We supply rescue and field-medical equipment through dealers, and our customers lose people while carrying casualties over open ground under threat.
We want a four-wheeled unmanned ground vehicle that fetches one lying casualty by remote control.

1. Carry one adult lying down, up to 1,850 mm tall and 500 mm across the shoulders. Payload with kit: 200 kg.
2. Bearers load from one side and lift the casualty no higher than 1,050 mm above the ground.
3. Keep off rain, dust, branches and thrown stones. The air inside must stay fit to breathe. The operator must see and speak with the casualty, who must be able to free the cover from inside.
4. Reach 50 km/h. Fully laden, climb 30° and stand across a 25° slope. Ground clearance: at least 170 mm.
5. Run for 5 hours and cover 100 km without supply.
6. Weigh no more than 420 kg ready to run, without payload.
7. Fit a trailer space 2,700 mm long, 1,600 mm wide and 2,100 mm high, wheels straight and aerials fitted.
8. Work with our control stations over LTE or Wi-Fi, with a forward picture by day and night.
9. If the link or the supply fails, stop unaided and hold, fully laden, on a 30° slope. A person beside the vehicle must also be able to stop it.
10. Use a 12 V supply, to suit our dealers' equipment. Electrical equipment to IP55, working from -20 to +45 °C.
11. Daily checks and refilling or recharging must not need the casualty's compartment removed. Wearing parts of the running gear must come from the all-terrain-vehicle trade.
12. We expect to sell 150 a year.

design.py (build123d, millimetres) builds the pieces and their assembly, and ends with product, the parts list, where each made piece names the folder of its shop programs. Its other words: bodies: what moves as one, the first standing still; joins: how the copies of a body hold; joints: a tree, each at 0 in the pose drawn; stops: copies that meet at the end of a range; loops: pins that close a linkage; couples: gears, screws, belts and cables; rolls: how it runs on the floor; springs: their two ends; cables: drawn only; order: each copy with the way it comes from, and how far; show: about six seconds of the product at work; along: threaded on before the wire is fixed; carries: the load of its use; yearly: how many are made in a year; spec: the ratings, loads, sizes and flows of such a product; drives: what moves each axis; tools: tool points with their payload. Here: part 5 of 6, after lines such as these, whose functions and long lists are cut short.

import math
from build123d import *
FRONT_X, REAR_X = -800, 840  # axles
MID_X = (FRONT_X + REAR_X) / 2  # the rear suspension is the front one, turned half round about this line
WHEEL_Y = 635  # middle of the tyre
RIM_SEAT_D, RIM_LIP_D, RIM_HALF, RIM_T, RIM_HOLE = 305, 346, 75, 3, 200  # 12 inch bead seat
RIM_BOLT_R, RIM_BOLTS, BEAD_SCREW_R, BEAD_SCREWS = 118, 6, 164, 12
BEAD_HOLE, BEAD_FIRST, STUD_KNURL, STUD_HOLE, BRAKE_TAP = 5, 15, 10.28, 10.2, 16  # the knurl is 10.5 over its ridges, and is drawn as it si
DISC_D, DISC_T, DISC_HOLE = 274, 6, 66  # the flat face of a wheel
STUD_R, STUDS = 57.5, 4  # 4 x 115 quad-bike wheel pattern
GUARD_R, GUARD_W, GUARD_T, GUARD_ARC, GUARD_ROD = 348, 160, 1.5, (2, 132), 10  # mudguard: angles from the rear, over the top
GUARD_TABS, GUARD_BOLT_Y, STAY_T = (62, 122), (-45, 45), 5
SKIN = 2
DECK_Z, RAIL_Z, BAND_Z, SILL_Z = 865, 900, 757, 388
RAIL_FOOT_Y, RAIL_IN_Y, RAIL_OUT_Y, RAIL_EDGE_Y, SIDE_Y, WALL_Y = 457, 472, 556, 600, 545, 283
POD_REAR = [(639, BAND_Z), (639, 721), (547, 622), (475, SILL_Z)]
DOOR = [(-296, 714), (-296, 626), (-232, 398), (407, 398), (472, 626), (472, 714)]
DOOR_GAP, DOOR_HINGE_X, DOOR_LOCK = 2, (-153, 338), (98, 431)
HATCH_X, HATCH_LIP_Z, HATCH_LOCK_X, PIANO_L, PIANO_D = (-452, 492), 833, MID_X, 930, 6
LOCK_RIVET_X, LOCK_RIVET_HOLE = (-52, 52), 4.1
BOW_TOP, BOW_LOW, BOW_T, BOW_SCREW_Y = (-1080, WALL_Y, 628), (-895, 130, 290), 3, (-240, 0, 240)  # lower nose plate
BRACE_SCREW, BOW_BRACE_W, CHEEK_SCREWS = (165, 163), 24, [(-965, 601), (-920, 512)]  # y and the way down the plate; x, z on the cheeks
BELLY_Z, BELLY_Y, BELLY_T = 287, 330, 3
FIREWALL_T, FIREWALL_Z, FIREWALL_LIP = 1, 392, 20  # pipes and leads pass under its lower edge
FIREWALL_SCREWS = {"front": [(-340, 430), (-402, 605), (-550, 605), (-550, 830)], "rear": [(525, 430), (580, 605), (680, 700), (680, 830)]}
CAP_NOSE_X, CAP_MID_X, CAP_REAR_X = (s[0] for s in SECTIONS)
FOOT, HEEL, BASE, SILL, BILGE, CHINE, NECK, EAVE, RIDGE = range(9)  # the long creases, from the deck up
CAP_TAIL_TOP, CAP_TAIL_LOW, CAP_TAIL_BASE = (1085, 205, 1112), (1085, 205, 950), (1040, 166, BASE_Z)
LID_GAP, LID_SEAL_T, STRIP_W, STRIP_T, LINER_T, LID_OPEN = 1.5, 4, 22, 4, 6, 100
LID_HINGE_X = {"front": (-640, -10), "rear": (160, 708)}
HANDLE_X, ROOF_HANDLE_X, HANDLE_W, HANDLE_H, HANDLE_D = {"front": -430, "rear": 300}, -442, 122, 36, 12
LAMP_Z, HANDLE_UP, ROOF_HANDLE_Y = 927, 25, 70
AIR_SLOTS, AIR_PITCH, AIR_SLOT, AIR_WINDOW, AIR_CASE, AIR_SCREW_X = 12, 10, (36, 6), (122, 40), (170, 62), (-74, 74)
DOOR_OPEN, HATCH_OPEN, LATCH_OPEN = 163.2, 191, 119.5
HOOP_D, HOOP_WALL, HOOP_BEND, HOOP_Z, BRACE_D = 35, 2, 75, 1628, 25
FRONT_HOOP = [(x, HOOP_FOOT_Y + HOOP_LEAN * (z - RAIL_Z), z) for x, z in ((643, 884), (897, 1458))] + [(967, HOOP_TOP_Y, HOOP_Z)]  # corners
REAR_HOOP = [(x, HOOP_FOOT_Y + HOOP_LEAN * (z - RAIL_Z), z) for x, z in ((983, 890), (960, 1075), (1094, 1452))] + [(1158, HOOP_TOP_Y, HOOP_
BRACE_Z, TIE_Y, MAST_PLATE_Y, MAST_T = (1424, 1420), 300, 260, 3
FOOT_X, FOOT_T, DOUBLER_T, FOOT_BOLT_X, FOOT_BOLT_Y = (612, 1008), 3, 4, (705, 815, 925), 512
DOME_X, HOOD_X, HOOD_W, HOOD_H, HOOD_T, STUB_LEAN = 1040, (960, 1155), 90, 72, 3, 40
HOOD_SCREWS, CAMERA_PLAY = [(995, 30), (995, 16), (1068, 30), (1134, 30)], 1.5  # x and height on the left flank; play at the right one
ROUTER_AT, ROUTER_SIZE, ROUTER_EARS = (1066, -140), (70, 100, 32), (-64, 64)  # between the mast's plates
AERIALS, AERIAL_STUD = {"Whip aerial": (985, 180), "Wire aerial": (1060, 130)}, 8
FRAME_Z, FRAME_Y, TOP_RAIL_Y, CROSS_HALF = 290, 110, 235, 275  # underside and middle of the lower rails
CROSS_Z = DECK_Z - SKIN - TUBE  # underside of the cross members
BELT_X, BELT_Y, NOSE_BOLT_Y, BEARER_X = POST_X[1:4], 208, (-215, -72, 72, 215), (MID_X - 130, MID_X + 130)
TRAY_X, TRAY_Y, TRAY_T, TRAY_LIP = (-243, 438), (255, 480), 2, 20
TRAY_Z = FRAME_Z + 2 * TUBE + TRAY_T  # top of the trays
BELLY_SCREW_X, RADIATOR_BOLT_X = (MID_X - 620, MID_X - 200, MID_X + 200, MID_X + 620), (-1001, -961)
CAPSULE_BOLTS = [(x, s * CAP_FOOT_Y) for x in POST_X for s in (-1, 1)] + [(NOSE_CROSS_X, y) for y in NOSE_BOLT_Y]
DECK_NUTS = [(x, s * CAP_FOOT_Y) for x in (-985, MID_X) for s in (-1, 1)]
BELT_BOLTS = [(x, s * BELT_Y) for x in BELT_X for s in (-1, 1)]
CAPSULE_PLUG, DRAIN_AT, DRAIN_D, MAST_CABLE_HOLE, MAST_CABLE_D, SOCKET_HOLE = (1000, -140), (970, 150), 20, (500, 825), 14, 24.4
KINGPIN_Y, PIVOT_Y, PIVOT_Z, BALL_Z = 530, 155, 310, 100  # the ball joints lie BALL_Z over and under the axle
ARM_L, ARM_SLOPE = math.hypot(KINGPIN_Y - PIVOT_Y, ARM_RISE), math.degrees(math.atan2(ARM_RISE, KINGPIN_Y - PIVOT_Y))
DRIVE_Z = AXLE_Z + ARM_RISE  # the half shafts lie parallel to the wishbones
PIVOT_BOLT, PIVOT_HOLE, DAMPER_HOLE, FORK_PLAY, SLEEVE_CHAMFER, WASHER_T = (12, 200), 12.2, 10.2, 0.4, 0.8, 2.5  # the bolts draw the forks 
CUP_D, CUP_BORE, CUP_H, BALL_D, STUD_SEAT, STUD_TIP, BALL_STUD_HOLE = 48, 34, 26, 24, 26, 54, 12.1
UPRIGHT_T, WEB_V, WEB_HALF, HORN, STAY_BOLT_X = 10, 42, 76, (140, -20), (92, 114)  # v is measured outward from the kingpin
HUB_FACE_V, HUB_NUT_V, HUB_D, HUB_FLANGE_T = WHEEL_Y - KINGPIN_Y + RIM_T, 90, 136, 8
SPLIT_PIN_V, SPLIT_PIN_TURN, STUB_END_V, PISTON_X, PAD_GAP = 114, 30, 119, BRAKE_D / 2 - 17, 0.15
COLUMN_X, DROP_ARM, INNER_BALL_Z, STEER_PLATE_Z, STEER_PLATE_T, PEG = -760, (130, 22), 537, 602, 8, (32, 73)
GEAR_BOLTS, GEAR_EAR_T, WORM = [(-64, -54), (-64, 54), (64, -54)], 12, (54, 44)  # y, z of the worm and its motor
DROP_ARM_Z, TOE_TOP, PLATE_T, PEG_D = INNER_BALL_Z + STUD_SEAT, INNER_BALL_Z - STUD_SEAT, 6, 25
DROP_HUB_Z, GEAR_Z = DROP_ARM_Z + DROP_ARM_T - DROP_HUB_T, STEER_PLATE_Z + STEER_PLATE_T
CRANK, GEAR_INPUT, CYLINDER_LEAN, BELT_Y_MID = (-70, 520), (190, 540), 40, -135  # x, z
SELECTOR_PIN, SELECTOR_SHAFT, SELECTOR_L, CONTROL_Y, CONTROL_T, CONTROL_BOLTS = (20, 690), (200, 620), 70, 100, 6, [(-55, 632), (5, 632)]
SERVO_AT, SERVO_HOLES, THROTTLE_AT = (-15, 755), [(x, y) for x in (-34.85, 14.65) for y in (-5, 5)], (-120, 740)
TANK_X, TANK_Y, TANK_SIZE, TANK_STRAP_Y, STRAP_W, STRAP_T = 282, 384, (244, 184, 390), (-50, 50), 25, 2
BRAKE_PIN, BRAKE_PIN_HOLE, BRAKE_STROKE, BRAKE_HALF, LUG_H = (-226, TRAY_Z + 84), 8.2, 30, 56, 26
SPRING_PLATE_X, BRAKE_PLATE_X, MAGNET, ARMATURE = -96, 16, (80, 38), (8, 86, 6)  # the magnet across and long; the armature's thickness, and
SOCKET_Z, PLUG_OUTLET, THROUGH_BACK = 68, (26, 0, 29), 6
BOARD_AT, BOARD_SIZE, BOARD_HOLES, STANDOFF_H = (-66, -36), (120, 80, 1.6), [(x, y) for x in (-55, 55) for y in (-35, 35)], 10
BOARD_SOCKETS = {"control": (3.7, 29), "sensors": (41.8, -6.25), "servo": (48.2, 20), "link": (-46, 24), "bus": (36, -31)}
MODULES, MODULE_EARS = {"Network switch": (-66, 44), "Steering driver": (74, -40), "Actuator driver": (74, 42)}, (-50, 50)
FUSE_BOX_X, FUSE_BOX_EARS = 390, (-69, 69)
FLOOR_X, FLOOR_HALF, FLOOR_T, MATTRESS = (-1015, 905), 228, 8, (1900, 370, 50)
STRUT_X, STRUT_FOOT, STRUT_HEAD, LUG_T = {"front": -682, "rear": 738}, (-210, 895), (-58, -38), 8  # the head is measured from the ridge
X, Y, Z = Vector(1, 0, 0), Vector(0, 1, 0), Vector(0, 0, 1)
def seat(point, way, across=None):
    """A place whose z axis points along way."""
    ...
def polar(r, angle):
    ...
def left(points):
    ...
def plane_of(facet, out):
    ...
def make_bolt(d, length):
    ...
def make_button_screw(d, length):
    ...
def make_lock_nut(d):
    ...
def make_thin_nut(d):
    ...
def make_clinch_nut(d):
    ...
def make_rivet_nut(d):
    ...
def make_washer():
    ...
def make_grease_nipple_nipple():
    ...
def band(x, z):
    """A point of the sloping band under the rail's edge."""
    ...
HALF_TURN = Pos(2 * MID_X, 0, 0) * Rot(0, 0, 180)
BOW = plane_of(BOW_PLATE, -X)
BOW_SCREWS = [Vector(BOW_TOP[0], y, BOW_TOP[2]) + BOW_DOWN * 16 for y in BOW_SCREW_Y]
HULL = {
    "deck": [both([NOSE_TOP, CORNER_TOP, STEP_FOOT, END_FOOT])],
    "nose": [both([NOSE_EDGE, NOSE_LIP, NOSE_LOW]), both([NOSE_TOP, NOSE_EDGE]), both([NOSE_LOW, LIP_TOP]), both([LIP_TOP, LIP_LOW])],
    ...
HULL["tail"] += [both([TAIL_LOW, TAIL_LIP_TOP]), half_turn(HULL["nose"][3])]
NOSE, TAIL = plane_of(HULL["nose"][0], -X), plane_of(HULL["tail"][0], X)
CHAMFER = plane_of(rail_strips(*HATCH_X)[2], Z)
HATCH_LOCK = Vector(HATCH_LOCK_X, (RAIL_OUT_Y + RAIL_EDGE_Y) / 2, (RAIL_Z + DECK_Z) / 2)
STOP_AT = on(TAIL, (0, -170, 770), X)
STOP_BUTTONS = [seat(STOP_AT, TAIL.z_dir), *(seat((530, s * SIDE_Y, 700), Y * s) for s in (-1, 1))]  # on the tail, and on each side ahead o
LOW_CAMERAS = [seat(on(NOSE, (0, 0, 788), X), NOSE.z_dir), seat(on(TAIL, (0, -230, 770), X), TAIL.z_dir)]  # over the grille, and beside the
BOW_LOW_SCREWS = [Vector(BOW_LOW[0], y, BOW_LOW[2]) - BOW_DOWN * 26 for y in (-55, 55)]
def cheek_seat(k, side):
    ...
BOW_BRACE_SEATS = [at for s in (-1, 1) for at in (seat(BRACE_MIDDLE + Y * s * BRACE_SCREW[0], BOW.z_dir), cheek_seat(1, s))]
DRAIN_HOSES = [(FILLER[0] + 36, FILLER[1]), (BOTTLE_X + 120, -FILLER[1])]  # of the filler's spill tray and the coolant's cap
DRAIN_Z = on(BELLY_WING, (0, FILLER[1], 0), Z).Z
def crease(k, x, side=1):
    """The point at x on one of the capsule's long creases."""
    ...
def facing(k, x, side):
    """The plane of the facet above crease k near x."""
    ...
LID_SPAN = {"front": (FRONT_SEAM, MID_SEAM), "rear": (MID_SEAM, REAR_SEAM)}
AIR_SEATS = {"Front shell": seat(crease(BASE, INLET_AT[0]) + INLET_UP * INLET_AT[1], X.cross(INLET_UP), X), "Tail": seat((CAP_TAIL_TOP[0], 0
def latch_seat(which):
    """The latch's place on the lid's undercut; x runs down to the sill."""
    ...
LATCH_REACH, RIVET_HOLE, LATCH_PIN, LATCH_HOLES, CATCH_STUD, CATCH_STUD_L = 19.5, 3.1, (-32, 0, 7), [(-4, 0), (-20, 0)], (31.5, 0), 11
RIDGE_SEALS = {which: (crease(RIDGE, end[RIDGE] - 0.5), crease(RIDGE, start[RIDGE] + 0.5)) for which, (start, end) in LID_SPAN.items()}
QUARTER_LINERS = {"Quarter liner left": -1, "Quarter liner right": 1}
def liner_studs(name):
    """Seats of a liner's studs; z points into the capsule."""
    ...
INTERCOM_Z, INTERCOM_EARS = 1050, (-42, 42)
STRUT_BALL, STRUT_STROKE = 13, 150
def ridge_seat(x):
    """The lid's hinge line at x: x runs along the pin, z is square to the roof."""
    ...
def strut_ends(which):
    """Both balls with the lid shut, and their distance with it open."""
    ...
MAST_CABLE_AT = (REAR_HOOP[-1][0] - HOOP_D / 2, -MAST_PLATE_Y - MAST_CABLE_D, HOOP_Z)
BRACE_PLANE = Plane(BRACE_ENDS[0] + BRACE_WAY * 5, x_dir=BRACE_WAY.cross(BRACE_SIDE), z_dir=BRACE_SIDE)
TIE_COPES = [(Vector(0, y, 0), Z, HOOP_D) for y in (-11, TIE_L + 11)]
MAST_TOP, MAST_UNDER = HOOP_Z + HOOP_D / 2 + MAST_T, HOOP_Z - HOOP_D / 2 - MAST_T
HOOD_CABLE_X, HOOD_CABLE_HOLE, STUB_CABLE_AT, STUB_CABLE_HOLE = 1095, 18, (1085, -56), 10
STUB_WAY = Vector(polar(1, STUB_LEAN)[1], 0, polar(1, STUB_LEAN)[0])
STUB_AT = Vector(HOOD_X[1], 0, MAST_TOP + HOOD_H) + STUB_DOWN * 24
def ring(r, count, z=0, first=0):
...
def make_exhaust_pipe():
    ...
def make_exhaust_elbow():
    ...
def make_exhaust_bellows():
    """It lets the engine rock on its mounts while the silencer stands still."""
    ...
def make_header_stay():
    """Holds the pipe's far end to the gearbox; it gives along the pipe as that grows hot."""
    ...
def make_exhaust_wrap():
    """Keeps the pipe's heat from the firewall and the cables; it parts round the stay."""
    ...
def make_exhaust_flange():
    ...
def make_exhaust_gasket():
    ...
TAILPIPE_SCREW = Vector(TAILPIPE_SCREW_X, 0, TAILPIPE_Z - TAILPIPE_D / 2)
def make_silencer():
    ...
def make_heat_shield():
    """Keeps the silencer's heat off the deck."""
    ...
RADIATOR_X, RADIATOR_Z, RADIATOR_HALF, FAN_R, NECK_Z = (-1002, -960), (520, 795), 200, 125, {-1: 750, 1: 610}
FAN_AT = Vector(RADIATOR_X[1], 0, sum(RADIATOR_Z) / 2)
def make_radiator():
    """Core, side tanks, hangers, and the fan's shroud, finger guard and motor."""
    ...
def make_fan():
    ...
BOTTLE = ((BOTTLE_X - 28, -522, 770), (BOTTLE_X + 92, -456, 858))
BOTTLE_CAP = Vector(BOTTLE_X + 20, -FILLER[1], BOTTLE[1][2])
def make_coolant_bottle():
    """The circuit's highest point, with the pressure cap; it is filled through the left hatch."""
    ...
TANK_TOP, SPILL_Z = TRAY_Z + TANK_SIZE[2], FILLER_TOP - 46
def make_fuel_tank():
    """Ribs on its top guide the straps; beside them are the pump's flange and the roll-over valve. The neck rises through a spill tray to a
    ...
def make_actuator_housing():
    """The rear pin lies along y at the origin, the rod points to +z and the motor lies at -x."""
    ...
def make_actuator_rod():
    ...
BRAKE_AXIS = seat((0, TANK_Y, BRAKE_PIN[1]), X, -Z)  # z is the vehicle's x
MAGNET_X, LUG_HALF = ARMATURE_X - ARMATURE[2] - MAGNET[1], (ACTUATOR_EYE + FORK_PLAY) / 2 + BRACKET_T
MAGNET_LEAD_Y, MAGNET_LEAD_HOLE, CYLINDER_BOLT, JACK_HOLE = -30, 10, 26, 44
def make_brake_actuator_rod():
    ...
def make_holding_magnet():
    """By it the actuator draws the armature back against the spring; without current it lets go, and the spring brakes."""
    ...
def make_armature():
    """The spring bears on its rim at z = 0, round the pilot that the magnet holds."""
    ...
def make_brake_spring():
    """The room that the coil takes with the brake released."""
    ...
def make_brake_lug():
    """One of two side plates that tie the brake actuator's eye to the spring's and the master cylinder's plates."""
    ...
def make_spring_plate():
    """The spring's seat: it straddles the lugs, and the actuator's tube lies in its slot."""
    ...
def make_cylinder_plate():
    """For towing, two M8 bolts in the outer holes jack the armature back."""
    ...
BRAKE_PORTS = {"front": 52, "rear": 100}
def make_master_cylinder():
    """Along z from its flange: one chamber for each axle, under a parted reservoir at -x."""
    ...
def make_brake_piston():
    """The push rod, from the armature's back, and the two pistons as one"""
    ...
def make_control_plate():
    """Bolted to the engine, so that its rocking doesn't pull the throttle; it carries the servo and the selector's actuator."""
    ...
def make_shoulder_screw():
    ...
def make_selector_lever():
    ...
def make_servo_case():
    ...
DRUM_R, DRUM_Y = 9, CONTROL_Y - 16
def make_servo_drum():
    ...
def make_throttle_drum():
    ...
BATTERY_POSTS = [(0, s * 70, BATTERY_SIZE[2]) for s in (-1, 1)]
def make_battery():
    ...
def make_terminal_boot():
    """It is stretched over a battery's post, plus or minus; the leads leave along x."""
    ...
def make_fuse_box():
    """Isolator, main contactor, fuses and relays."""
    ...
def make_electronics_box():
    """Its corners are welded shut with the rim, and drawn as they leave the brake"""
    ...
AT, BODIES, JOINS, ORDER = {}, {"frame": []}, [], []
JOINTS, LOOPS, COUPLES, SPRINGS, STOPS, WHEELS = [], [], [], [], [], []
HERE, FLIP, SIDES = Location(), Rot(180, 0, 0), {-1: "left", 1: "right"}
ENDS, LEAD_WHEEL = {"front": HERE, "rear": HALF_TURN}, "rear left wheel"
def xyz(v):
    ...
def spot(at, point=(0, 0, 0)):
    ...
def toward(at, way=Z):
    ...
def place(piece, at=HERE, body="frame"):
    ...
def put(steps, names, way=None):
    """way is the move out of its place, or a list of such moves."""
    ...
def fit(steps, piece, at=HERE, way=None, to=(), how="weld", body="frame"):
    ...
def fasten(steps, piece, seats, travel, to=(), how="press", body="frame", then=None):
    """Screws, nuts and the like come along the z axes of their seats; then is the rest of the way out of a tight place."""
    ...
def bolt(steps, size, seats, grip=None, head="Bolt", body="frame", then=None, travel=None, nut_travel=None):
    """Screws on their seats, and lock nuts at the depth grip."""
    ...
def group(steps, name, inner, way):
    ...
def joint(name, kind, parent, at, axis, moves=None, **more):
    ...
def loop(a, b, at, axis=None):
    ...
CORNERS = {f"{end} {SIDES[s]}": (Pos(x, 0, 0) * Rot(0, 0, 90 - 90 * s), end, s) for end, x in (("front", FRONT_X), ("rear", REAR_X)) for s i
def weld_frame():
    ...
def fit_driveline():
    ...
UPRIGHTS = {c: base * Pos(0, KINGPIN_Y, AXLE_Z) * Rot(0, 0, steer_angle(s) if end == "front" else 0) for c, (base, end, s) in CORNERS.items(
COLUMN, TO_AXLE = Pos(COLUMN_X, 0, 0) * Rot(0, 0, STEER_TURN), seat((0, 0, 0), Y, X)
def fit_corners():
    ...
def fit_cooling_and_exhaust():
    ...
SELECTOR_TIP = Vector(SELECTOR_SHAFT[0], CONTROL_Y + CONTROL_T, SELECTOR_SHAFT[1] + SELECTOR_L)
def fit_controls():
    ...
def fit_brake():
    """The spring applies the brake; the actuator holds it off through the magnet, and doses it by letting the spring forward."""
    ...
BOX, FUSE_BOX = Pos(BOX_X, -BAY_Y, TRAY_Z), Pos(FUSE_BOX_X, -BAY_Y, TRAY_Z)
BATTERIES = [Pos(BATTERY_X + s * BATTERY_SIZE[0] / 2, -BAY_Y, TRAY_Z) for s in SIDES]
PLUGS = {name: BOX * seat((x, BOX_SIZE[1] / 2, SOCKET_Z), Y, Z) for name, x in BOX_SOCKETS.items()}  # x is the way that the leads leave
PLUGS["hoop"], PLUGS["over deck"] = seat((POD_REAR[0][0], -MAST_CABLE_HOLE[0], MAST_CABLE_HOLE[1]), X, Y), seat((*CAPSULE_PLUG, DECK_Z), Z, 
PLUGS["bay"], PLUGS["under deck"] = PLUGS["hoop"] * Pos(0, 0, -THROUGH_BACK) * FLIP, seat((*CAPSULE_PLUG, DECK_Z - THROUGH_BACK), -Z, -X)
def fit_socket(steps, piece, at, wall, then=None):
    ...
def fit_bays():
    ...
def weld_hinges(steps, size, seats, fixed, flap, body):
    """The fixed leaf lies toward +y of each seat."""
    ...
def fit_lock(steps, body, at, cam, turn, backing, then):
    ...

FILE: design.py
def fit_hull():
    steps, inside = [], lambda y, s: Pos(0, (s - 1) * y, 0)  # a flat piece whose middle lies at y serves both sides
    deck, locks = fit(steps, "Deck"), []
    nose, tail = fit(steps, "Nose panel", HERE, X * -30, [deck]), fit(steps, "Tail panel", HERE, X * 30, [deck])
    fit(steps, "Grille", HERE, NOSE.z_dir * -30, [nose])
    for s, side in SIDES.items():
        out, turn = Y * s * 30, HERE if s > 0 else HALF_TURN
        walls = [fit(steps, f"{end} arch wall" + " right" * (s > 0), inside(WALL_Y - SKIN / 2, s), Z * -30, [deck]) for end in ("Front", "Rear")]
        for x, wall in zip((CHEEK_SCREWS[0][0], 2 * MID_X - CHEEK_SCREWS[0][0]), walls):
            tab, inner = Pos(x, 0, 0) * Rot(0, 0, 90 - 90 * s), []
            tongue = fit(inner, "Cheek tab", tab, None, [wall])
            fasten(inner, "Clinch nut M6", [tab * Pos(-CHEEK_SCREWS[0][0], 0, 0) * cheek_seat(0, 1) * Pos(0, 0, -2 * BOW_T) * FLIP], 5, [tongue])
            group(steps, f"tab on {wall}", inner, -out)
        pods = [fit(steps, f"{end} pod wall {side}", HERE, way * 30, [deck, wall]) for end, wall, way in zip(("Front", "Rear"), walls, (-X, X))]
        corner = fit(steps, f"Nose corner {side}", HERE, out - X * 20, [deck, nose])
        step = fit(steps, f"Rail step {side}", HERE, Z * 30, [deck, corner])
        rails = [fit(steps, f"Front rail {side}", HERE, Z * 30, [deck, step]), fit(steps, f"Rear rail {side}", HERE, Z * 30, [deck])]
        ramp = fit(steps, f"Rail ramp {side}", HERE, Z * 30, [rails[1]])
        fit(steps, "Rail doubler", inside(FOOT_BOLT_Y, s), Z * -20, rails[1:])
        for x, rail in zip(HATCH_X, rails):
            fit(steps, "Hatch ledge", Pos(x, s * (RAIL_IN_Y + RAIL_OUT_Y) / 2, RAIL_Z - SKIN), X * math.copysign(40, HATCH_LOCK_X - x), [rail])
        fit(steps, "Hatch catch", turn * Pos(HATCH_LOCK_X, 0, 0), Z * -20, [deck])
        belt = fit(steps, f"Side band {side}", HERE, out, [corner, step, *rails])
        fit(steps, f"Tail corner {side}", HERE, out + X * 10, [belt, ramp, tail])
        inner = []
        panel = fit(inner, f"Side panel {side}", HERE, None, [belt, *pods])
        frame = fit(inner, "Door frame", inside(SIDE_Y - 1.5 * SKIN, s), -out, [panel])
        group(steps, f"{side} side", inner, out)
        body = f"{side} door"
        door = fit(steps, "Door", inside(SIDE_Y - SKIN / 2, s), out, body=body)
        locks.append((body, seat((DOOR_LOCK[0], s * SIDE_Y, DOOR_LOCK[1]), Y * s, -Z), "Door lock cam", 0, 0, [-out * 5]))
        pins = [seat((x, s * (SIDE_Y + 5), DOOR[0][1] + DOOR_GAP / 2), Y * s, X * -s) for x in DOOR_HINGE_X]
        weld_hinges(steps, "Small", pins, panel, door, body)
        joint(body, "hinge", "frame", pins[0].position, X * s, range=[0, DOOR_OPEN], after={f"{body} lock": 90}, holds_by="hand")
        STOPS.append({"joint": body, "at": 0, "between": [door, frame]})
        body, slope = f"{side} hatch", plane_of(HULL["band"][0], Y).z_dir
        inner, lock = [], turn * seat(HATCH_LOCK, CHAMFER.z_dir, X)
        hatch = fit(inner, "Hatch", turn, body=body)
        fit(inner, "Lock plate", lock * Pos(0, 0, -2 * SKIN), toward(lock) * -20, body=body)
        fasten(inner, "Lock rivet", [lock * Pos(x, 0, 0) for x in LOCK_RIVET_X], 8, body=body)
        group(steps, body, inner, Z * 40)
        locks.append((body, lock, "Hatch lock cam", -90, SKIN, [Z * -70 - out * 1.5, -out * 5]))
        pins = [turn * seat(Vector(band(HATCH_LOCK_X, HATCH_LIP_Z + DOOR_GAP / 2)) + slope * PIANO_D / 2, slope, X)]
        leaves = weld_hinges(steps, "Piano", pins, belt, hatch, body)
        joint(body, "hinge", "frame", pins[0].position, X * -s, range=[0, HATCH_OPEN], after={f"{body} lock": 90}, holds_by="hand")
        STOPS.extend([{"joint": body, "at": HATCH_OPEN, "between": [hatch, belt]}, {"joint": f"{side} door", "at": DOOR_OPEN, "between": [door, leaves[0][0]]}])
    for lock in locks:
        fit_lock(steps, *lock)
    fit(steps, "Firewall", HERE, Y * -60)
    bolt(steps, (6, 16), [seat((x, WALL_Y, z), Y) for screws in FIREWALL_SCREWS.values() for x, z in screws], SKIN + FIREWALL_T, "Screw")
    fit(steps, "Grommet", seat((POD_REAR[0][0], *MAST_CABLE_HOLE), X), X * 10)
    fit(steps, "Drain plug", Pos(*DRAIN_AT, DECK_Z), Z * 10)
    behind = lambda turn, points, depth: [turn * seat(p - BOW.z_dir * depth, -BOW.z_dir) for p in points]
    for turn, panel in zip(ENDS.values(), (nose, tail)):
        fasten(steps, "Clinch nut M6", behind(turn, BOW_SCREWS, BOW_T + SKIN), 5, [panel])
    fasten(steps, "Clinch nut M6", [seat((x, y, DECK_Z - SKIN), -Z) for x, y in DECK_NUTS], 5, [deck])
    for outer, inner, way, out in (("hoop", "bay", Vector(-300, 0, -560), Z * -560), ("over deck", "under deck", Z * -600, None)):
        fit_socket(steps, "Feed-through", PLUGS[outer], SKIN, way)
        fasten(steps, "Angled plug", [PLUGS[inner]], 14, then=way)
        fasten(steps, "Angled plug", [PLUGS[outer]], 14, then=out)
    for piece, seats in (("Stop button", STOP_BUTTONS), ("Low camera", LOW_CAMERAS)):
        for at in seats:
            fit(steps, piece, at, toward(at) * 50)
            fit(steps, f"{piece} nut", at, [toward(at) * -150, Vector(math.copysign(300, MID_X - at.position.X), 0, -560)])
    group(ORDER, "hull", steps, Z * 600)
    fit(ORDER, "Tail seal", HERE, Z * 30, [deck], "glue")
    fit(ORDER, "Capsule floor", HERE, Z * 30)
    fasten(ORDER, "Floor spacer", [Pos(x, y, DECK_Z) for x, y in BELT_BOLTS], 12)
    fit(ORDER, "Mattress", Pos(sum(FLOOR_X) / 2, 0, DECK_Z + FLOOR_T), Z * 30)
    for x in BELT_X:
        fit(ORDER, "Patient belt", Pos(x, 0, DECK_Z + FLOOR_T), Z * 70)
    bolt(ORDER, (8, 25), [Pos(x, y, DECK_Z + FLOOR_T + 3) for x, y in BELT_BOLTS])
    fit(ORDER, "Tailpipe", HERE, X * 135)
    bolt(ORDER, (6, 12), [seat(TAILPIPE_SCREW, -Z)], head="Exhaust bolt")
    steps = []
    belly = fit(steps, "Belly plate")
    fasten(steps, "Clinch nut M6", [at for turn in ENDS.values() for at in behind(turn, BOW_LOW_SCREWS, BOW_T + BELLY_T)], 5, [belly])
    group(ORDER, "belly", steps, Z * -100)
    bolt(ORDER, (6, 16), [seat((x, s * FRAME_Y, BELLY_Z), -Z) for x in BELLY_SCREW_X for s in SIDES], head="Screw")
    for end, turn in ENDS.items():
        steps, out = [], toward(turn, BOW.z_dir)
        fit(steps, "Bow plate", turn)
        fit(steps, "Bow brace", turn, out * -60)
        bolt(steps, (6, 16), [turn * at for at in BOW_BRACE_SEATS], 2 * BOW_T, "Screw")
        group(ORDER, f"{end} bow plate", steps, out * 200)
        bolt(ORDER, (6, 16), [turn * seat(p, BOW.z_dir) for p in BOW_SCREWS + BOW_LOW_SCREWS] + [turn * cheek_seat(0, s) for s in SIDES], head="Screw")


def line(steps, lining, name, skin, way, body="frame", more=()):
    studs = liner_studs(name)
    inward = toward(studs[0])
    aside = Vector(-120, math.copysign(150, inward.Y), -30) if name in QUARTER_LINERS else Vector(0, math.copysign(110, inward.Y), -110)
    path, way = [way] if way else [inward * 14, aside], way or inward * 130
    fasten(steps, "Weld stud", [*studs, *more], 10, [skin], "weld", body, way)
    fit(lining, name, HERE, [*path, Z * -450], body=body)
    fasten(lining, "Liner nut", [at * Pos(0, 0, LINER_T) for at in studs], 10, body=body, then=way)


def fit_lid(steps, which, shell, sill):
    body, inner, end, x = f"{which} lid", [], which.capitalize(), HANDLE_X[which]
    lid, latch, hinges = fit(inner, f"{end} lid", body=body), latch_seat(which), [ridge_seat(x) for x in LID_HINGE_X[which]]
    face, chine = facing(CHINE, x, -1), crease(CHINE, x, -1)
    fit(inner, "Handle", seat(chine + (crease(NECK, x, -1) - chine).normalized() * HANDLE_UP, face.z_dir, crease(CHINE, x + 1, -1) - chine), face.z_dir * 20, [lid], body=body)
    fit(inner, "Latch guard", latch, toward(latch) * 20, [lid], body=body)
    lug = Pos(STRUT_X[which], 0, crease(RIDGE, STRUT_X[which]).Z)
    fit(inner, "Lid lug", lug, Z * -30, [lid], body=body)
    base, lever = put(inner, [place("Latch base", latch, body), place("Latch lever", latch, f"{which} latch")], toward(latch) * 20)
    fasten(inner, "Rivet", [latch * Pos(*at, 1) for at in LATCH_HOLES], -8, body=body)
    fit(steps, "Sill lug", Pos(STRUT_X[which], 0, 0), Y * 30, [sill])
    fit(steps, "Latch catch", latch, toward(latch) * 20)
    group(steps, body, inner, [toward(latch) * 12, Y * -330 + Z * 30])
    weld_hinges(steps, "Lid", hinges, shell, lid, body)
    fit(steps, f"{end} seam strip", HERE, Y * -200, [lid], body=body)
    joint(body, "hinge", "frame", hinges[0].position, toward(hinges[0], -X), range=[0, LID_OPEN], after={f"{which} latch": 60}, holds_by=[f"{end} strut tube-1", f"{end} strut rod-1"])
    joint(f"{which} latch", "hinge", body, spot(latch, LATCH_PIN), toward(latch, -Y), range=[0, LATCH_OPEN], holds_by=[base, lever])
    return lid


def fit_strut(steps, which):
    body, end, (foot, head, longest) = f"{which} lid", which.capitalize(), strut_ends(which)
    stroke = round(longest - (foot - head).length, 2)
    tube, rod, *_ = put(steps, [place(f"{end} strut tube", seat(head, foot - head, X), f"{which} strut"), place(f"{end} strut rod", seat(foot, foot - head, X), f"{which} strut rod"),
                                place(f"{end} strut ball", seat(head - X * STRUT_BALL, X), body), place(f"{end} strut ball", seat(foot - X * STRUT_BALL, X)),
                                place(f"{end} strut sleeve", seat(head, foot - head, X), f"{which} strut")], [X * 20, Z * -500])
    joint(f"{which} strut", "ball", body, head, X)
    joint(f"{which} strut rod", "slide", f"{which} strut", foot, (foot - head).normalized(), range=[0, stroke], after={f"{which} latch": 60}, holds_by=[tube, rod])
    loop(f"{which} strut rod", "frame", foot)
    STOPS.append({"joint": f"{which} strut rod", "at": stroke, "between": [tube, rod]})


def fit_capsule():
    steps = []
    front = fit(steps, "Front shell")
    rear = fit(steps, "Rear shell", HERE, X * 30, [front])
    caps = [fit(steps, "Front cap side", HERE, Y * -30, [front]), fit(steps, "Rear cap side", HERE, Y * -30, [rear])]
    sill = fit(steps, "Capsule sill", HERE, Y * -30, caps)
    nose = fit(steps, "Capsule nose", HERE, X * -30, [front, caps[0]])
    quarters = [fit(steps, f"Capsule quarter {side}", HERE, X * 30, [shell]) for side, shell in (("left", caps[1]), ("right", rear))]
    tail = fit(steps, "Capsule tail", HERE, X * 30, [*quarters, rear, caps[1]])
    fit(steps, "Shell strip", HERE, Y * 200, [rear])
    fit(steps, "Ridge strip", HERE, Z * 20, [front, caps[0]])
    roof = ridge_seat(ROOF_HANDLE_X) * Pos(0, ROOF_HANDLE_Y, -5)
    fit(steps, "Handle", roof, Z * 20, [front])
    lids = {which: fit_lid(steps, which, shell, sill) for which, shell in zip(LID_SPAN, (front, rear))}
    lining = []  # all seams and studs are welded before the seals and the liners go in through the open bottom
    fit(lining, "Lid edge seal", HERE, Y * -340, [lids["front"]], "glue", "front lid")
    for name, skin in zip(QUARTER_LINERS, quarters):
        line(steps, lining, name, skin, None)
    ears = [seat((CAP_TAIL_TOP[0] - SKIN, y, INTERCOM_Z), -X) for y in INTERCOM_EARS]
    line(steps, lining, "Nose liner", nose, X * 115)
    line(steps, lining, "Tail liner", tail, X * -115, more=ears)
    for name, skin in (("Cap liner", caps[0]), ("Rear cap liner", caps[1]), ("Front shell liner", front), ("Rear shell liner", rear)):
        line(steps, lining, name, skin, None)
    for which, lid in lids.items():
        line(steps, lining, f"{which.capitalize()} lid liner", lid, None, f"{which} lid")
    line(steps, lining, "Lid end liner", lids["rear"], None, "rear lid")
    steps += lining
    for (which, (start, end)), shell in zip(RIDGE_SEALS.items(), (front, rear)):
        along = (end - start).normalized()
        fit(steps, f"{which.capitalize()} ridge seal", seat(start, Y.cross(along), along), Z * -500, [shell], "glue")
    for piece, at in zip(("Air blower", "Air outlet"), AIR_SEATS.values()):
        fit(steps, piece, at * Pos(0, 0, SKIN + LINER_T), [toward(at) * 120, Z * -450])
        bolt(steps, (5, 16), [at * Pos(x, 0, 0) * FLIP for x in AIR_SCREW_X], head="Screw")
    fit(steps, "Intercom", seat((CAP_TAIL_TOP[0] - SKIN - LINER_T, 0, INTERCOM_Z), -X, Y), X * -250)
    fasten(steps, "Liner nut", [at * Pos(0, 0, LINER_T + 1.5) for at in ears], 10, then=X * -250)
    lamp = seat((CAP_NOSE_X, 0, LAMP_Z), -X)
    put(steps, [place("Nose lamp", lamp), place("Lamp lens", lamp)], X * -20)
    fasten(steps, "Thin nut M12", [lamp * Pos(0, 0, -SKIN) * FLIP], 14)
    seal = seat(crease(SILL, STRUT_X["front"] + 20, -1), facing(SILL, 0, -1).z_dir, X)
    fit(steps, "Sill seal", seal, [toward(seal) * -20, Y * 60, Z * -60], [sill], "glue")
    for which in lids:
        fasten(steps, "Wing nut", [latch_seat(which) * Pos(*CATCH_STUD, -SKIN) * FLIP], 12, then=Y * 60)
        fit_strut(steps, which)
    group(ORDER, "capsule", steps, Z * 100)
    bolt(ORDER, (6, 16), [Pos(x, y, DECK_Z + SKIN) for x, y in CAPSULE_BOLTS + DECK_NUTS], head="Flange bolt")


def fit_hoop():
    steps = []
    front = fit(steps, "Front hoop")
    links = [fit(steps, "Hoop tie", seat((FRONT_HOOP[-1][0] - TIE_COPES[0][0].Y, s * TIE_Y, HOOP_Z), Y, Z), X * 30, [front]) for s in SIDES]
    for s in SIDES:
        origin, across, side = (Vector(v.X, s * v.Y, v.Z) for v in (BRACE_PLANE.origin, BRACE_PLANE.x_dir, BRACE_PLANE.z_dir))
        links.append(fit(steps, "Hoop brace", seat(origin, side * s, across), X * 30, [front]))
    hoops = [front, fit(steps, "Rear hoop", HERE, X * 30, links)]
    for side in SIDES.values():
        fit(steps, f"Hoop foot {side}", HERE, Z * -30, hoops)
    inner, ears = [], [Pos(ROUTER_AT[0], ROUTER_AT[1] + y, MAST_UNDER) for y in ROUTER_EARS]
    under = fit(inner, "Mast under plate", HERE, None, hoops)
    fasten(inner, "Clinch nut M6", [at * Pos(0, 0, MAST_T) for at in ears], 5, [under])
    group(steps, "mast underside", inner, Z * -20)
    fit(steps, "Thin nut M12", Pos(DOME_X, 0, MAST_UNDER + MAST_T), Z * 40, [under])
    inner = []
    top = fit(inner, "Mast top plate", HERE, None, hoops)
    fasten(inner, "Clinch nut M6", [seat((*at, MAST_TOP - MAST_T), -Z) for at in AERIALS.values()], 5, [top])
    group(steps, "mast top", inner, Z * 20)
    fit(steps, "Camera hood", HERE, Z * 20, [top])
    fit(steps, "Hoop grommet", seat(MAST_CABLE_AT, -X), [X * -10, Z * 40])
    fit(steps, "Aerial grommet", Pos(*STUB_CABLE_AT, MAST_TOP), Z * 10)
    fit(steps, "Camera grommet", Pos(HOOD_CABLE_X, 0, MAST_TOP), [Z * 10, X * -200])
    fit(steps, "Router", Pos(*ROUTER_AT, MAST_UNDER), Z * -40)
    bolt(steps, (6, 16), [at * Pos(0, 0, -MAST_T) * FLIP for at in ears], head="Screw")
    stub = seat(STUB_AT, STUB_WAY, Y)
    fit(steps, "Stub aerial", stub, STUB_WAY * 15)
    fasten(steps, "Thin nut M12", [stub * Pos(0, 0, -HOOD_T) * FLIP], 9)
    fit(steps, "Day camera", Pos(0, -CAMERA_PLAY / 2, MAST_TOP), X * -210)
    bolt(steps, (5, 12), [seat((x, -HOOD_W / 2, MAST_TOP + z), -Y) for x, z in HOOD_SCREWS], head="Screw")
    for piece, at in AERIALS.items():
        fit(steps, piece, Pos(*at, MAST_TOP), Z * 10)
    put(steps, [place(piece, Pos(DOME_X, 0, MAST_UNDER)) for piece in ("Dome camera", "Dome window")], Z * -12)
    group(ORDER, "hoop", steps, Z * 100)
    for s in SIDES:
        bolt(ORDER, (8, 25), [Pos(x, s * FOOT_BOLT_Y, RAIL_Z + FOOT_T) for x in FOOT_BOLT_X], FOOT_T + SKIN + DOUBLER_T, nut_travel=170)


def fit_wheels():
    for c, (_, end, s) in CORNERS.items():
        axle, body = UPRIGHTS[c] * TO_AXLE, f"{c} upright"
        out, middle = toward(axle), axle * Pos(0, 0, WHEEL_Y - KINGPIN_Y)
        if end == "front":
            kingpin, steps = UPRIGHTS[c] * Rot(0, 0, 90 - 90 * s), []
            fit(ORDER, f"Guard stay {SIDES[s]}", kingpin, Z * 20, body=body)
            bolt(ORDER, (8, 30), [kingpin * Pos(-x, s * HORN[1], BALL_Z - STUD_SEAT + STAY_T) for x in STAY_BOLT_X], STAY_T + UPRIGHT_T, body=body, then=out * -80)
            centre = kingpin * Pos(0, s * (WHEEL_Y - KINGPIN_Y), 0)
            guard = fit(steps, "Mudguard", centre, body=body)
            for k in SIDES:
                fit(steps, "Guard bead", centre * Pos(0, k * (GUARD_W - GUARD_ROD) / 2, 0), Z * 20, [guard], body=body)
            group(ORDER, f"{c} mudguard", steps, out * 180)
            bolt(ORDER, (6, 16), [centre * seat(guard_point(GUARD_R, a, y), guard_point(1, a)) for a in GUARD_TABS for y in GUARD_BOLT_Y], GUARD_R - GUARD_TAB_R + STAY_T, "Screw", body, out * 200, travel=30)
        body, steps = f"{c} wheel", []
        WHEELS.append([body, fit(steps, "Tyre", middle, body=body)])
        for half in (middle * FLIP, middle):
            fit(steps, "Rim half", half, toward(half) * 100, body=body)
        fit(steps, "Wheel disc", middle * Pos(0, 0, RIM_T), out * 100, body=body)
        bolt(steps, (8, 22), [middle * Pos(at) for at in ring(RIM_BOLT_R, RIM_BOLTS, RIM_T + DISC_T)], 2 * RIM_T + DISC_T, body=body)
        fasten(steps, "Bead screw", [middle * Pos(at) for at in ring(BEAD_SCREW_R, BEAD_SCREWS, RIM_HALF, BEAD_FIRST)], 15, body=body)
        group(ORDER, body, steps, out * 200)
        fasten(ORDER, "Wheel nut", [axle * Pos(at) for at in ring(STUD_R, STUDS, HUB_FACE_V + DISC_T)], 25, body=body)


weld_frame()
fit_driveline()
fit_corners()
fit_controls()
fit_brake()
fit_cooling_and_exhaust()
fit_bays()
fit_hull()
fit_capsule()
fit_hoop()
fit_wheels()


def copies(name, piece):
    return [at * piece for at in AT[name]]


# ================================================================ cables and hoses
CABLES, RED = [], "red rubber"
LANE_Z, CROSSING_Z, UNDERPASS_Z, PIPE_Y, PIPE_Z = CROSS_Z - 8, 331, 381, 140, 360  # heights at which leads and pipes are tied, and the pipes' y
HOSE_CLIP, HOSE_FREE = (52, 150, 24), {"front": 340, "rear": 260}  # a brake hose's clip on the lower wishbone, and its free length from there


def cable(d, *corners, finish="black rubber", bodies=(), bend=None):
    """Straights joined by bends; bodies carry its last corners."""
    corners, through = [Vector(c) for c in corners], []
    ways = [(b - a).normalized() for a, b in zip(corners, corners[1:])]
    for k, (c, body) in enumerate(zip(corners, ["frame"] * (len(corners) - len(bodies)) + list(bodies))):
        u, v = ways[max(k - 1, 0)], ways[min(k, len(ways) - 1)]
        back = (bend or 3.5 * d) * math.tan(math.radians(u.get_angle(v)) / 2)
        through += [[body, xyz(c - u * back), xyz(u)], [body, xyz(c + v * back), xyz(v)]] if back > 0.5 else [[body, xyz(c), xyz(u)]]
    CABLES.append({"d": d, "finish": finish, "through": through})


def outlet(plug, reach=0, shift=(0, 0)):
    """A point on a lead's line out of its plug; shift is the lead's place in the plug's seal."""
    return spot(PLUGS[plug], Vector(PLUG_OUTLET) + (reach, *shift))


def riser(plug, y, z, shift=(0, 0)):
    """Up from a plug of the electronics box, and over to where the lead turns along the engine."""
    start = outlet(plug, 0, shift)
    return [start, (start.X, start.Y, z - abs(y - start.Y)), (start.X, y, z)]


def to_tank_bay(x, aside=0):
    """Across the vehicle over the lower rails, and between the tank tray's lip and the firewall."""
    return [(x + aside, -170, CROSSING_Z), (x + aside, 170, CROSSING_Z), (x, TRAY_Y[0] - 25, UNDERPASS_Z), (x, WALL_Y + 24, UNDERPASS_Z)]


def socket(module, k, shift=0):
    x, y = MODULES[module]
    return spot(BOX, (x + 27 * k + shift, y - 20, STANDOFF_H + 18))


def on_board(plug):
    x, y = BOARD_SOCKETS[plug]
    return spot(BOX, (BOARD_AT[0] + x, BOARD_AT[1] + y, STANDOFF_H + BOARD_SIZE[2]))


def fuse(x, y, z):
    return spot(FUSE_BOX, (x, y, z))


TANK_FLANGE, TANK_VALVE = Vector(TANK_X + 50, TANK_Y, TANK_TOP + 14), Vector(TANK_X - 50, TANK_Y, TANK_TOP + 20)


def to_tank_top(x, z, shift):
    return [(x, WALL_Y + 24, z), TANK_FLANGE + Vector(*shift, z - TANK_FLANGE.Z), TANK_FLANGE + Vector(*shift)]


def lay_supply():
    posts = [[spot(at, (x, y, z + 6)) for at in BATTERIES] for x, y, z in BATTERY_POSTS]
    for (a, b), y, finish in zip(posts, (-46, 40), ("black rubber", RED)):
        cable(8, a + X * 7, b - X * 7, finish=finish)
        cable(8, b + X * 7, b + X * 80, fuse(-90, y, 150), fuse(-26, y, 150), fuse(-26, y, 74), finish=finish)
    cable(8, fuse(0, 56, 60), (FUSE_BOX_X, -225, TRAY_Z + 60), (355, -160, 470), (355, 215, 470), (58, 215, 470), (58, 170, 470), finish=RED)  # starter
    cable(8, fuse(-18, 56, 45), (372, -240, TRAY_Z + 45), (340, -200, 450), (340, -40, 540), (GEAR_INPUT[0] + 112, -40, GEAR_INPUT[1]))  # earth
    cable(5, fuse(26, -34, 74), fuse(26, -34, 110), fuse(0, FUSE_BOX_EARS[0], 110), fuse(0, FUSE_BOX_EARS[0], 8))  # earth of frame and hull
    cable(8, fuse(24, 40, 74), fuse(24, 40, 200), (350, -160, 640), (350, 0, 640), (250, 0, 640))  # ignition and generator
    cable(5, fuse(24, 56, UNDERPASS_Z - TRAY_Z), (414, -230, UNDERPASS_Z), *to_tank_bay(414, 20), *to_tank_top(414, 790, (-8, -16)))  # fuel pump
    cable(5, fuse(32, 0, 74), fuse(32, 0, 330), (480, -170, 780), (1020, -170, 780), STOP_AT - TAIL.z_dir * 75, STOP_AT - TAIL.z_dir * 45)  # stop button
    beside = [[spot(at, (0, 0, z)) for z in (-75, -45)] for at in STOP_BUTTONS[1:]]
    cable(5, fuse(34, -16, 74), fuse(34, -16, 270), *beside[0])  # left stop button
    cable(5, fuse(42, 30, 45), fuse(62, 30, 45), (452, -230, UNDERPASS_Z), *to_tank_bay(452), (452, WALL_Y + 24, 640), *beside[1])  # right stop button
    cable(6, fuse(8, 44, 74), fuse(8, 44, 330), (340, -176, 790), (280, -176, LANE_Z), (-800, -176, LANE_Z), (-800, -30, 790), (-840, 0, FAN_AT.Z + 100), (-840, 0, FAN_AT.Z), FAN_AT + X * 80)  # fan
    magnet = spot(BRAKE_AXIS, (0, MAGNET_LEAD_Y, MAGNET_X))
    cable(4, fuse(-32, 56, UNDERPASS_Z - TRAY_Z), (358, -230, UNDERPASS_Z), (330, -170, PIPE_Z), (-120, -170, PIPE_Z), (-170, -120, CROSSING_Z), *to_tank_bay(-170)[1:],
          (-190, WALL_Y + 40, magnet.Z + 20), magnet - X * 90, magnet, bodies=["brake"] * 2)  # holding magnet, with slack for the stroke
    cable(12, outlet("supply"), outlet("supply", 110), fuse(-24, 10, outlet("supply", 110).Z - TRAY_Z), fuse(-24, 10, 74), finish=RED, bend=38)  # drivers and network
    cable(7, outlet("control"), outlet("control", 130), fuse(-4, 22, outlet("control", 130).Z - TRAY_Z), fuse(-4, 22, 74))  # the board's supply, relays and stop circuit

def lay_signals():
    # inside the box: from the sockets to the board and the modules, and the buses between these
    ends = {"mast": [socket("Network switch", -1)], "capsule": [socket("Network switch", 0, aside) for aside in (-6.4, -1.2, 4)], "control": [on_board("control")], "sensors": [on_board("sensors"), on_board("servo")],
            "selector": [socket("Actuator driver", -1, -4)], "brake": [socket("Actuator driver", -1, 4)], "steering": [socket("Steering driver", 0), socket("Steering driver", -1)],
            "supply": [socket("Steering driver", 1, -4), socket("Actuator driver", 1, 4), socket("Network switch", 1, 4)]}
    for name, targets in ends.items():
        for k, end in enumerate(targets):
            shift = 6 * k - 3 * (len(targets) - 1)
            cable(5, spot(PLUGS[name], (shift, 0, -14)), spot(PLUGS[name], (shift, 0, -34)), (end.X, end.Y, PLUGS[name].position.Z + shift), end, bend=15)
    for a, b in ((on_board("link"), socket("Network switch", 1, -4)), (on_board("bus"), socket("Actuator driver", 0)), (socket("Steering driver", 1, 4), socket("Actuator driver", 1, -4))):
        cable(5, a, (a.X, a.Y, TRAY_Z + 88), (b.X, b.Y, TRAY_Z + 88), b)
    # mast: Ethernet and supply to the plugs in the pod wall, and up the hoop's left rear leg to the router
    leg, (x, y), z = [Vector(c) for c in left(REAR_HOOP)], ROUTER_AT, MAST_CABLE_HOLE[1]
    cable(8, *riser("mast", -310, 740), (outlet("mast").X, -310, z), (outlet("bay").X, -310, z), outlet("bay"))
    cable(8, outlet("hoop"), outlet("hoop", 40), outlet("hoop", 40) + X * 200, (leg[0].X + 7, -MAST_CABLE_HOLE[0], z), leg[0] - Z * 20, *leg[1:],
          (leg[-1].X + 8, *MAST_CABLE_AT[1:]), (x, *MAST_CABLE_AT[1:]), (x, y - ROUTER_SIZE[1] / 2, HOOP_Z), bend=25)
    face, camera = y + ROUTER_SIZE[1] / 2, Vector(HOOD_CABLE_X, 0, MAST_TOP + 30)
    cable(5, camera, (camera.X, 0, HOOP_Z - 1), (x - 12, -40, HOOP_Z - 1), (x - 12, face, HOOP_Z - 1), bend=15)  # day camera
    cable(4, (DOME_X, 0, MAST_UNDER - 20), (DOME_X, 0, HOOP_Z + 4), (DOME_X, face, HOOP_Z + 4), bend=12)  # turret camera
    for (ax, ay), port in zip(AERIALS.values(), (x + 12, x + 24)):
        cable(3, (ax, ay, MAST_TOP - AERIAL_STUD), (ax + 6, ay, HOOP_Z - 9), (port, 50, HOOP_Z - 9), (port, face, HOOP_Z - 9))
    cable(3, STUB_AT - STUB_WAY * 11, STUB_AT - STUB_WAY * 28, (HOOD_X[1] + 12, -22, MAST_TOP + 28), (HOOD_X[1] + 12, STUB_CABLE_AT[1], MAST_TOP + 28),
          (*STUB_CABLE_AT, MAST_TOP + 40), (*STUB_CABLE_AT, HOOP_Z + 3), (STUB_CABLE_AT[0], face, HOOP_Z + 3), bend=9)
    # low cameras: out of the capsule's plug, each through its own seal, and along the top rail to nose and tail
    nose, tail = ([spot(at, (0, 0, z)) for z in (-75, -40)] for at in LOW_CAMERAS)
    cable(5, *riser("capsule", -212, 775, (-5.2, 0)), (30, -212, LANE_Z), (-1080, -212, LANE_Z), *nose)
    cable(5, *riser("capsule", -225, 665, (2.6, 4.5)), (560, -225, 665), (640, -195, 770), (1020, -195, 770), *tail)
    # capsule: to the plugs in the deck, and on to intercom, lamp and blower
    for route, shift in ((riser("capsule", -212, 735, (2.6, -4.5)) + [(480, -212, 735), (550, -212, 812)], (-4.5, 0)), ([fuse(24, 20, 74), fuse(24, 20, 280), (460, -145, 745)], (4.5, 0))):
        end = outlet("under deck", 0, shift)
        cable(6, *route, (600, end.Y, 812), (930, end.Y, 812), end - X * 18, end)
    intercom, blower = Vector(CAP_TAIL_TOP[0] - 36, 0, INTERCOM_Z - 26), spot(AIR_SEATS["Front shell"], (AIR_CASE[0] / 2, 0, 30))
    up, low, high = ((-5, 2), (3.5, -4), (3.5, 4))
    cable(5, outlet("over deck", 0, up), outlet("over deck", 30, up), intercom - Z * 70, intercom)
    along = lambda shift, z: [outlet("over deck", 0, shift), outlet("over deck", 200, shift), (880, FLOOR_HALF - 1, z)]
    cable(4, *along(low, DECK_Z + 16), (-940, FLOOR_HALF - 1, DECK_Z + 16), (-960, 200, 945), (-975, 0, 945), (-1000, 0, LAMP_Z), (CAP_NOSE_X + 12, 0, LAMP_Z))
    cable(4, *along(high, DECK_Z + 21), (blower.X + 80, FLOOR_HALF - 1, DECK_Z + 21), blower + X * 40, blower)
    # sensors and throttle servo, each through its own seal in one plug
    engine, front, servo, rear, sender = (polar(5.5, 72 * k + 198) for k in range(5))
    cable(4, *riser("sensors", -222, 690, engine), (-60, -222, 690), (-60, -90, THROTTLE_AT[1]), (-60, -14, THROTTLE_AT[1]))
    cable(4, *riser("sensors", -190, 797, servo), (-25, -100, 797), (-25, 160, 797), (-25, 160, SERVO_AT[1]), (-25, CONTROL_Y + 26.7, SERVO_AT[1]))
    ahead, astern = (spot(turn * Pos(FRONT_X, 0, DRIVE_Z), SPEED_SENSOR) for turn in ENDS.values())
    cable(4, *riser("sensors", -215, 560, front), (-200, -215, 560), (-320, -40, ahead.Z + 20), ahead + Z * 20, ahead)
    cable(4, *riser("sensors", -222, 600, rear), (375, -222, 600), (375, -40, astern.Z + 20), (480, 0, astern.Z + 20), astern + Z * 20, astern)
    cable(4, *riser("sensors", -232, 510, sender), (442, -232, 510), (442, -232, UNDERPASS_Z), *to_tank_bay(423, 19), *to_tank_top(423, 798, (12, -8)))
    # actuators and steering
    cable(6, *riser("selector", -190, 788), (110, -120, 788), (110, SELECTOR_TIP.Y + 10, 788), (110, SELECTOR_TIP.Y + 10, SELECTOR_PIN[1] + 71))
    motor = Vector(BRAKE_PIN[0] + 86, TANK_Y, BRAKE_PIN[1] + 71)
    cable(6, *riser("brake", -215, 520), (motor.X, -215, 520), (motor.X, -215, CROSSING_Z), *to_tank_bay(motor.X)[1:], (motor.X, WALL_Y + 24, motor.Z + 45), motor + Z * 45, motor)
    gear, worm = Vector(COLUMN_X, 0, GEAR_Z), Vector(0, *WORM)
    cable(10, *riser("steering", -202, 785, (0, -3)), (180, -202, LANE_Z), (-440, -202, LANE_Z), (-440, WORM[0], 740), gear + worm + X * 300, gear + worm + X * 226)
    cable(3.5, *riser("steering", -190, 785, (0, 5.5)), (200, -190, LANE_Z + 5), (-690, -190, LANE_Z + 5), (-690, -150, LANE_Z + 5), (-690, 0, 780), gear + Z * 140, gear + Z * 92)
    cable(1.5, (SERVO_AT[0], DRUM_Y, SERVO_AT[1] + DRUM_R), (THROTTLE_AT[0], DRUM_Y, THROTTLE_AT[1] + DRUM_R), finish="steel", bodies=["throttle", "throttle drum"])


def lay_hoses():
    # coolant: the radiator's two hoses, and the bottle's bleed, filling and overflow hoses
    neck = lambda s: Vector(RADIATOR_X[1] + 30, s * (RADIATOR_HALF - 18), NECK_Z[s])
    cable(20, WATER_OUT, WATER_OUT - Y * 98, (-500, neck(-1).Y, neck(-1).Z), neck(-1))
    cable(20, WATER_IN, WATER_IN + Y * 88, (-330, neck(1).Y, WATER_IN.Z), (-520, neck(1).Y, neck(1).Z), neck(1))
    (x, _, low), y, z = BOTTLE[0], BOTTLE_CAP.Y, RADIATOR_Z[1] - 8
    cable(8, (RADIATOR_X[1] + 4, -176, z), (-290, -176, z), (-290, -380, z), (-290, y, low + 65), (x, y, low + 65))
    cable(12, (x + 30, y, low), (x + 30, y, low - 80), (-260, -300, 600), (-260, 90, WATER_IN.Z), WATER_IN + Vector(-32, -35, 0))
    cable(6, BOTTLE_CAP + Vector(16, 0, 4), (*DRAIN_HOSES[1], BOTTLE_CAP.Z + 4), (*DRAIN_HOSES[1], DRAIN_Z - 12))
    # petrol: the feed goes under the firewall and over the engine's middle, away from the exhaust; the vent ends high in the wheel arch, the spill tray's drain under the belly
    inlet = Vector(-85, 10, THROTTLE_AT[1] + 24)
    cable(8, *to_tank_top(433, 810, (-8, 14))[::-1], (433, WALL_Y + 24, UNDERPASS_Z), (433, 215, UNDERPASS_Z), (455, 60, UNDERPASS_Z), (455, 10, 812), (inlet.X, inlet.Y, 812), inlet, bend=24)
    vent = Vector(POD_REAR[0][0], *MAST_CABLE_HOLE)
    cable(8, TANK_VALVE, (TANK_VALVE.X, TANK_VALVE.Y, vent.Z), vent - X * 90, vent + X * 30)
    cable(10, (*DRAIN_HOSES[0], SPILL_Z), (*DRAIN_HOSES[0], DRAIN_Z - 12))
    # brakes: steel pipes from the axle's own chamber to each lower wishbone, and from there braided hoses with a loop for the steering's whole lock
    for c, (base, end, s) in CORNERS.items():
        way = -1 if end == "front" else 1
        port = spot(BRAKE_AXIS, (0, -16, BRAKE_PLATE_X + PLATE_T + BRAKE_PORTS[end] + 4 * s * way))
        union = Vector(base.position.X + way * 76, s * (PIPE_Y + 35), PIPE_Z)
        inboard = [(port.X, PIPE_Y, PIPE_Z)] if s > 0 else [(port.X, 170, CROSSING_Z), (port.X, -90, CROSSING_Z), (port.X + way * 50, -PIPE_Y, PIPE_Z)]
        cable(4.75, port, port - Y * 40, (port.X, WALL_Y + 24, UNDERPASS_Z), (port.X, TRAY_Y[0] - 25, UNDERPASS_Z), *inboard, (union.X, s * PIPE_Y, PIPE_Z), union, finish="steel")
        calliper = UPRIGHTS[c] * TO_AXLE * Rot(0, 0, 90 - 90 * s * way) * Pos(PISTON_X, 0, WEB_V - 10)
        clip, near = spot(base * Pos(0, PIVOT_Y, PIVOT_Z) * Rot(-ARM_SLOPE, 0, 0), (HOSE_CLIP[0] * way * s, *HOSE_CLIP[1:])), spot(calliper, (0, 0, -50))
        bow = (clip + near) / 2 + Vector(0.75 * way, 0, 0.65) * math.sqrt(HOSE_FREE[end] ** 2 - (near - clip).length ** 2) / 2
        cable(6, union, union + Vector(0, 65 * s, 10), clip, bow, near, calliper.position, bodies=[f"{c} lower arm"] * 2 + [f"{c} upright"] * 2)


lay_supply()
lay_signals()
lay_hoses()


if __name__ == "__main__":
    assembly = Compound(children=[
        *copies("Lower rail", make_lower_rail()),  # Lower rail
        *copies("Drive plate", make_drive_plate()),  # Drive plate
        *copies("Post", make_post()),  # Post
        *copies("Diagonal", make_diagonal()),  # Diagonal
        *copies("Steering plate", make_steering_plate()),  # Steering plate
        *copies("Steering stop", make_steering_stop()),  # Steering stop
        *copies("Toe plate", make_toe_plate()),  # Toe plate
        *copies("Cross member", make_cross_member()),  # Cross member
        *copies("Belt cross member", make_belt_cross_member()),  # Belt cross member
        *copies("Top rail", make_top_rail()),  # Top rail
        *copies("Nose cross member", make_nose_cross_member()),  # Nose cross member
        *copies("Floor bearer", make_floor_bearer()),  # Floor bearer
        *copies("Bottle arm", make_bottle_arm()),  # Bottle arm
        *copies("Outrigger", make_outrigger()),  # Outrigger
        *copies("Electrics tray", make_electrics_tray()),  # Electrics tray
        *copies("Tank tray", make_tank_tray()),  # Tank tray
        *copies("Battery stop", make_battery_stop()),  # Battery stop
        *copies("Brake lug", make_brake_lug()),  # Brake lug
        *copies("Spring plate", make_spring_plate()),  # Spring plate
        *copies("Cylinder plate", make_cylinder_plate()),  # Cylinder plate
        *copies("Pivot bracket", make_pivot_bracket()),  # Pivot bracket
        *copies("Damper clevis", make_damper_clevis()),  # Damper clevis
        *copies("Rivet nut M6", make_rivet_nut(6)),  # Rivet nut M6
        *copies("Rivet nut M8", make_rivet_nut(8)),  # Rivet nut M8
        *copies("Rivet nut M10", make_rivet_nut(10)),  # Rivet nut M10
        *copies("Clinch nut M6", make_clinch_nut(6)),  # Clinch nut M6
        *copies("Engine mount", make_engine_mount()),  # Engine mount
        *copies("Engine", make_engine()),  # Engine
        *copies("Airbox", make_airbox()),  # Airbox
        *copies("Variator cover", make_variator_cover()),  # Variator cover
        *copies("Variator belt", make_variator_belt()),  # Variator belt
        *copies("Crankshaft", make_crankshaft()),  # Crankshaft
        *copies("Gearbox input", make_gearbox_input()),  # Gearbox input
        *copies("Gearbox output", make_gearbox_output()),  # Gearbox output
        *copies("Selector lever", make_selector_lever()),  # Selector lever
        *copies("Throttle drum", make_throttle_drum()),  # Throttle drum
        *copies("Rebound cushion", make_rebound_cushion()),  # Rebound cushion
        *copies("Mount sleeve", make_mount_sleeve()),  # Mount sleeve
        *copies("Bolt M10x70", make_bolt(10, 70)),  # Bolt M10x70
        *copies("Bolt M8x20", make_bolt(8, 20)),  # Bolt M8x20
        *copies("Propeller shaft", make_propeller_shaft()),  # Propeller shaft
        *copies("Slip yoke", make_slip_yoke()),  # Slip yoke
        *copies("Pinion", make_pinion()),  # Pinion
        *copies("Drive output", make_drive_output()),  # Drive output
        *copies("Final drive", make_final_drive()),  # Final drive
        *copies("Bolt M10x25", make_bolt(10, 25)),  # Bolt M10x25
        *copies("Upright", make_upright()),  # Upright
        *copies("Bearing housing", make_bearing_housing()),  # Bearing housing
        *copies("Bearing outer ring", make_bearing_outer_ring()),  # Bearing outer ring
        *copies("Bearing inner ring", make_bearing_inner_ring()),  # Bearing inner ring
        *copies("Circlip", make_circlip()),  # Circlip
        *copies("Hub", make_hub()),  # Hub
        *copies("Wheel stud", make_wheel_stud()),  # Wheel stud
        *copies("Brake disc", make_brake_disc()),  # Brake disc
        *copies("Screw M8x16", make_button_screw(8, 16)),  # Screw M8x16
        *copies("Calliper", make_calliper()),  # Calliper
        *copies("Pivot tube", make_pivot_tube()),  # Pivot tube
        *copies("Wishbone leg", make_wishbone_leg()),  # Wishbone leg
        *copies("Joint cup", make_joint_cup()),  # Joint cup
        *copies("Pivot bush", make_pivot_bush()),  # Pivot bush
        *copies("Pivot sleeve", make_pivot_sleeve()),  # Pivot sleeve
        *copies("Grease nipple", make_grease_nipple_nipple()),  # Grease nipple
        *copies("Ball joint", make_ball_joint()),  # Ball joint
        *copies("Ball stud", make_ball_stud()),  # Ball stud
        *copies("Ball joint boot", make_ball_joint_boot()),  # Ball joint boot
        *copies("Joint clip", make_joint_clip()),  # Joint clip
        *copies("Lock nut M12", make_lock_nut(12)),  # Lock nut M12
        *copies("Inner joint", make_inner_joint()),  # Inner joint
        *copies("Stub ring", make_stub_ring()),  # Stub ring
        *copies("Outer joint", make_outer_joint()),  # Outer joint
        *copies("Half shaft", make_half_shaft()),  # Half shaft
        *copies("Joint cage", make_joint_cage()),  # Joint cage
        *copies("Shaft boot", make_shaft_boot()),  # Shaft boot
        *copies("Hub nut", make_hub_nut()),  # Hub nut
        *copies("Split pin", make_split_pin()),  # Split pin
        *copies("Tie rod", make_tie_rod()),  # Tie rod
        *copies("Tie rod bung", make_tie_rod_bung()),  # Tie rod bung
        *copies("Tie rod end", make_tie_rod_end()),  # Tie rod end
        *copies("Tie rod stud", make_ball_stud()),  # Tie rod stud
        *copies("Tie rod boot", make_rod_end_boot()),  # Tie rod boot
        *copies("Left-hand rod end", make_tie_rod_end()),  # Left-hand rod end
        *copies("Left-hand rod stud", make_ball_stud()),  # Left-hand rod stud
        *copies("Left-hand rod boot", make_rod_end_boot()),  # Left-hand rod boot
        *copies("Left-hand nut M12", make_thin_nut(12)),  # Left-hand nut M12
        *copies("Thin nut M12", make_thin_nut(12)),  # Thin nut M12
        *copies("Washer M12", make_washer()),  # Washer M12
        *copies("Pivot bolt M12x200", make_bolt(*PIVOT_BOLT)),  # Pivot bolt M12x200
        *copies("Lock nut M10", make_lock_nut(10)),  # Lock nut M10
        *copies("Damper body", make_damper_body()),  # Damper body
        *copies("Damper rod", make_damper_rod()),  # Damper rod
        *copies("Damper spring", make_damper_spring()),  # Damper spring
        *copies("Spring collar", make_spring_collar()),  # Spring collar
        *copies("Damper sleeve", make_damper_sleeve()),  # Damper sleeve
        *copies("Bolt M10x75", make_bolt(10, 75)),  # Bolt M10x75
        *copies("Drop arm", make_drop_arm()),  # Drop arm
        *copies("Steering gear", make_steering_gear()),  # Steering gear
        *copies("Steering shaft", make_steering_shaft()),  # Steering shaft
        *copies("Steering nut", make_steering_nut()),  # Steering nut
        *copies("Control plate", make_control_plate()),  # Control plate
        *copies("Servo case", make_servo_case()),  # Servo case
        *copies("Servo drum", make_servo_drum()),  # Servo drum
        *copies("Screw M3x8", make_button_screw(3, 8)),  # Screw M3x8
        *copies("Actuator housing", make_actuator_housing()),  # Actuator housing
        *copies("Actuator rod", make_actuator_rod()),  # Actuator rod
        *copies("Shoulder screw", make_shoulder_screw()),  # Shoulder screw
        *copies("Brake actuator housing", make_actuator_housing()),  # Brake actuator housing
        *copies("Brake actuator rod", make_brake_actuator_rod()),  # Brake actuator rod
        *copies("Holding magnet", make_holding_magnet()),  # Holding magnet
        *copies("Brake spring", make_brake_spring()),  # Brake spring
        *copies("Armature", make_armature()),  # Armature
        *copies("Master cylinder", make_master_cylinder()),  # Master cylinder
        *copies("Brake piston", make_brake_piston()),  # Brake piston
        *copies("Bolt M6x16", make_bolt(6, 16)),  # Bolt M6x16
        *copies("Bolt M8x40", make_bolt(8, 40)),  # Bolt M8x40
        *copies("Lock nut M8", make_lock_nut(8)),  # Lock nut M8
        *copies("Radiator", make_radiator()),  # Radiator
        *copies("Fan", make_fan()),  # Fan
        *copies("Coolant bottle", make_coolant_bottle()),  # Coolant bottle
        *copies("Silencer", make_silencer()),  # Silencer
        *copies("Heat shield", make_heat_shield()),  # Heat shield
        *copies("Exhaust bolt M6x12", make_bolt(6, 12)),  # Exhaust bolt M6x12
        *copies("Exhaust pipe", make_exhaust_pipe()),  # Exhaust pipe
        *copies("Header stay", make_header_stay()),  # Header stay
        *copies("Exhaust bellows", make_exhaust_bellows()),  # Exhaust bellows
        *copies("Exhaust elbow", make_exhaust_elbow()),  # Exhaust elbow
        *copies("Exhaust flange", make_exhaust_flange()),  # Exhaust flange
        *copies("Exhaust wrap", make_exhaust_wrap()),  # Exhaust wrap
        *copies("Exhaust gasket", make_exhaust_gasket()),  # Exhaust gasket
        *copies("Exhaust bolt M8x20", make_bolt(8, 20)),  # Exhaust bolt M8x20
        *copies("Fuel tank", make_fuel_tank()),  # Fuel tank
        *copies("Foam pad", make_foam_pad()),  # Foam pad
        *copies("Tank strap", make_tank_strap()),  # Tank strap
        *copies("Battery", make_battery()),  # Battery
        *copies("Terminal boot", make_terminal_boot()),  # Terminal boot
        *copies("Minus boot", make_terminal_boot()),  # Minus boot
        *copies("Battery strap", make_battery_strap()),  # Battery strap
        *copies("Fuse box", make_fuse_box()),  # Fuse box
        *copies("Electronics box", make_electronics_box()),  # Electronics box
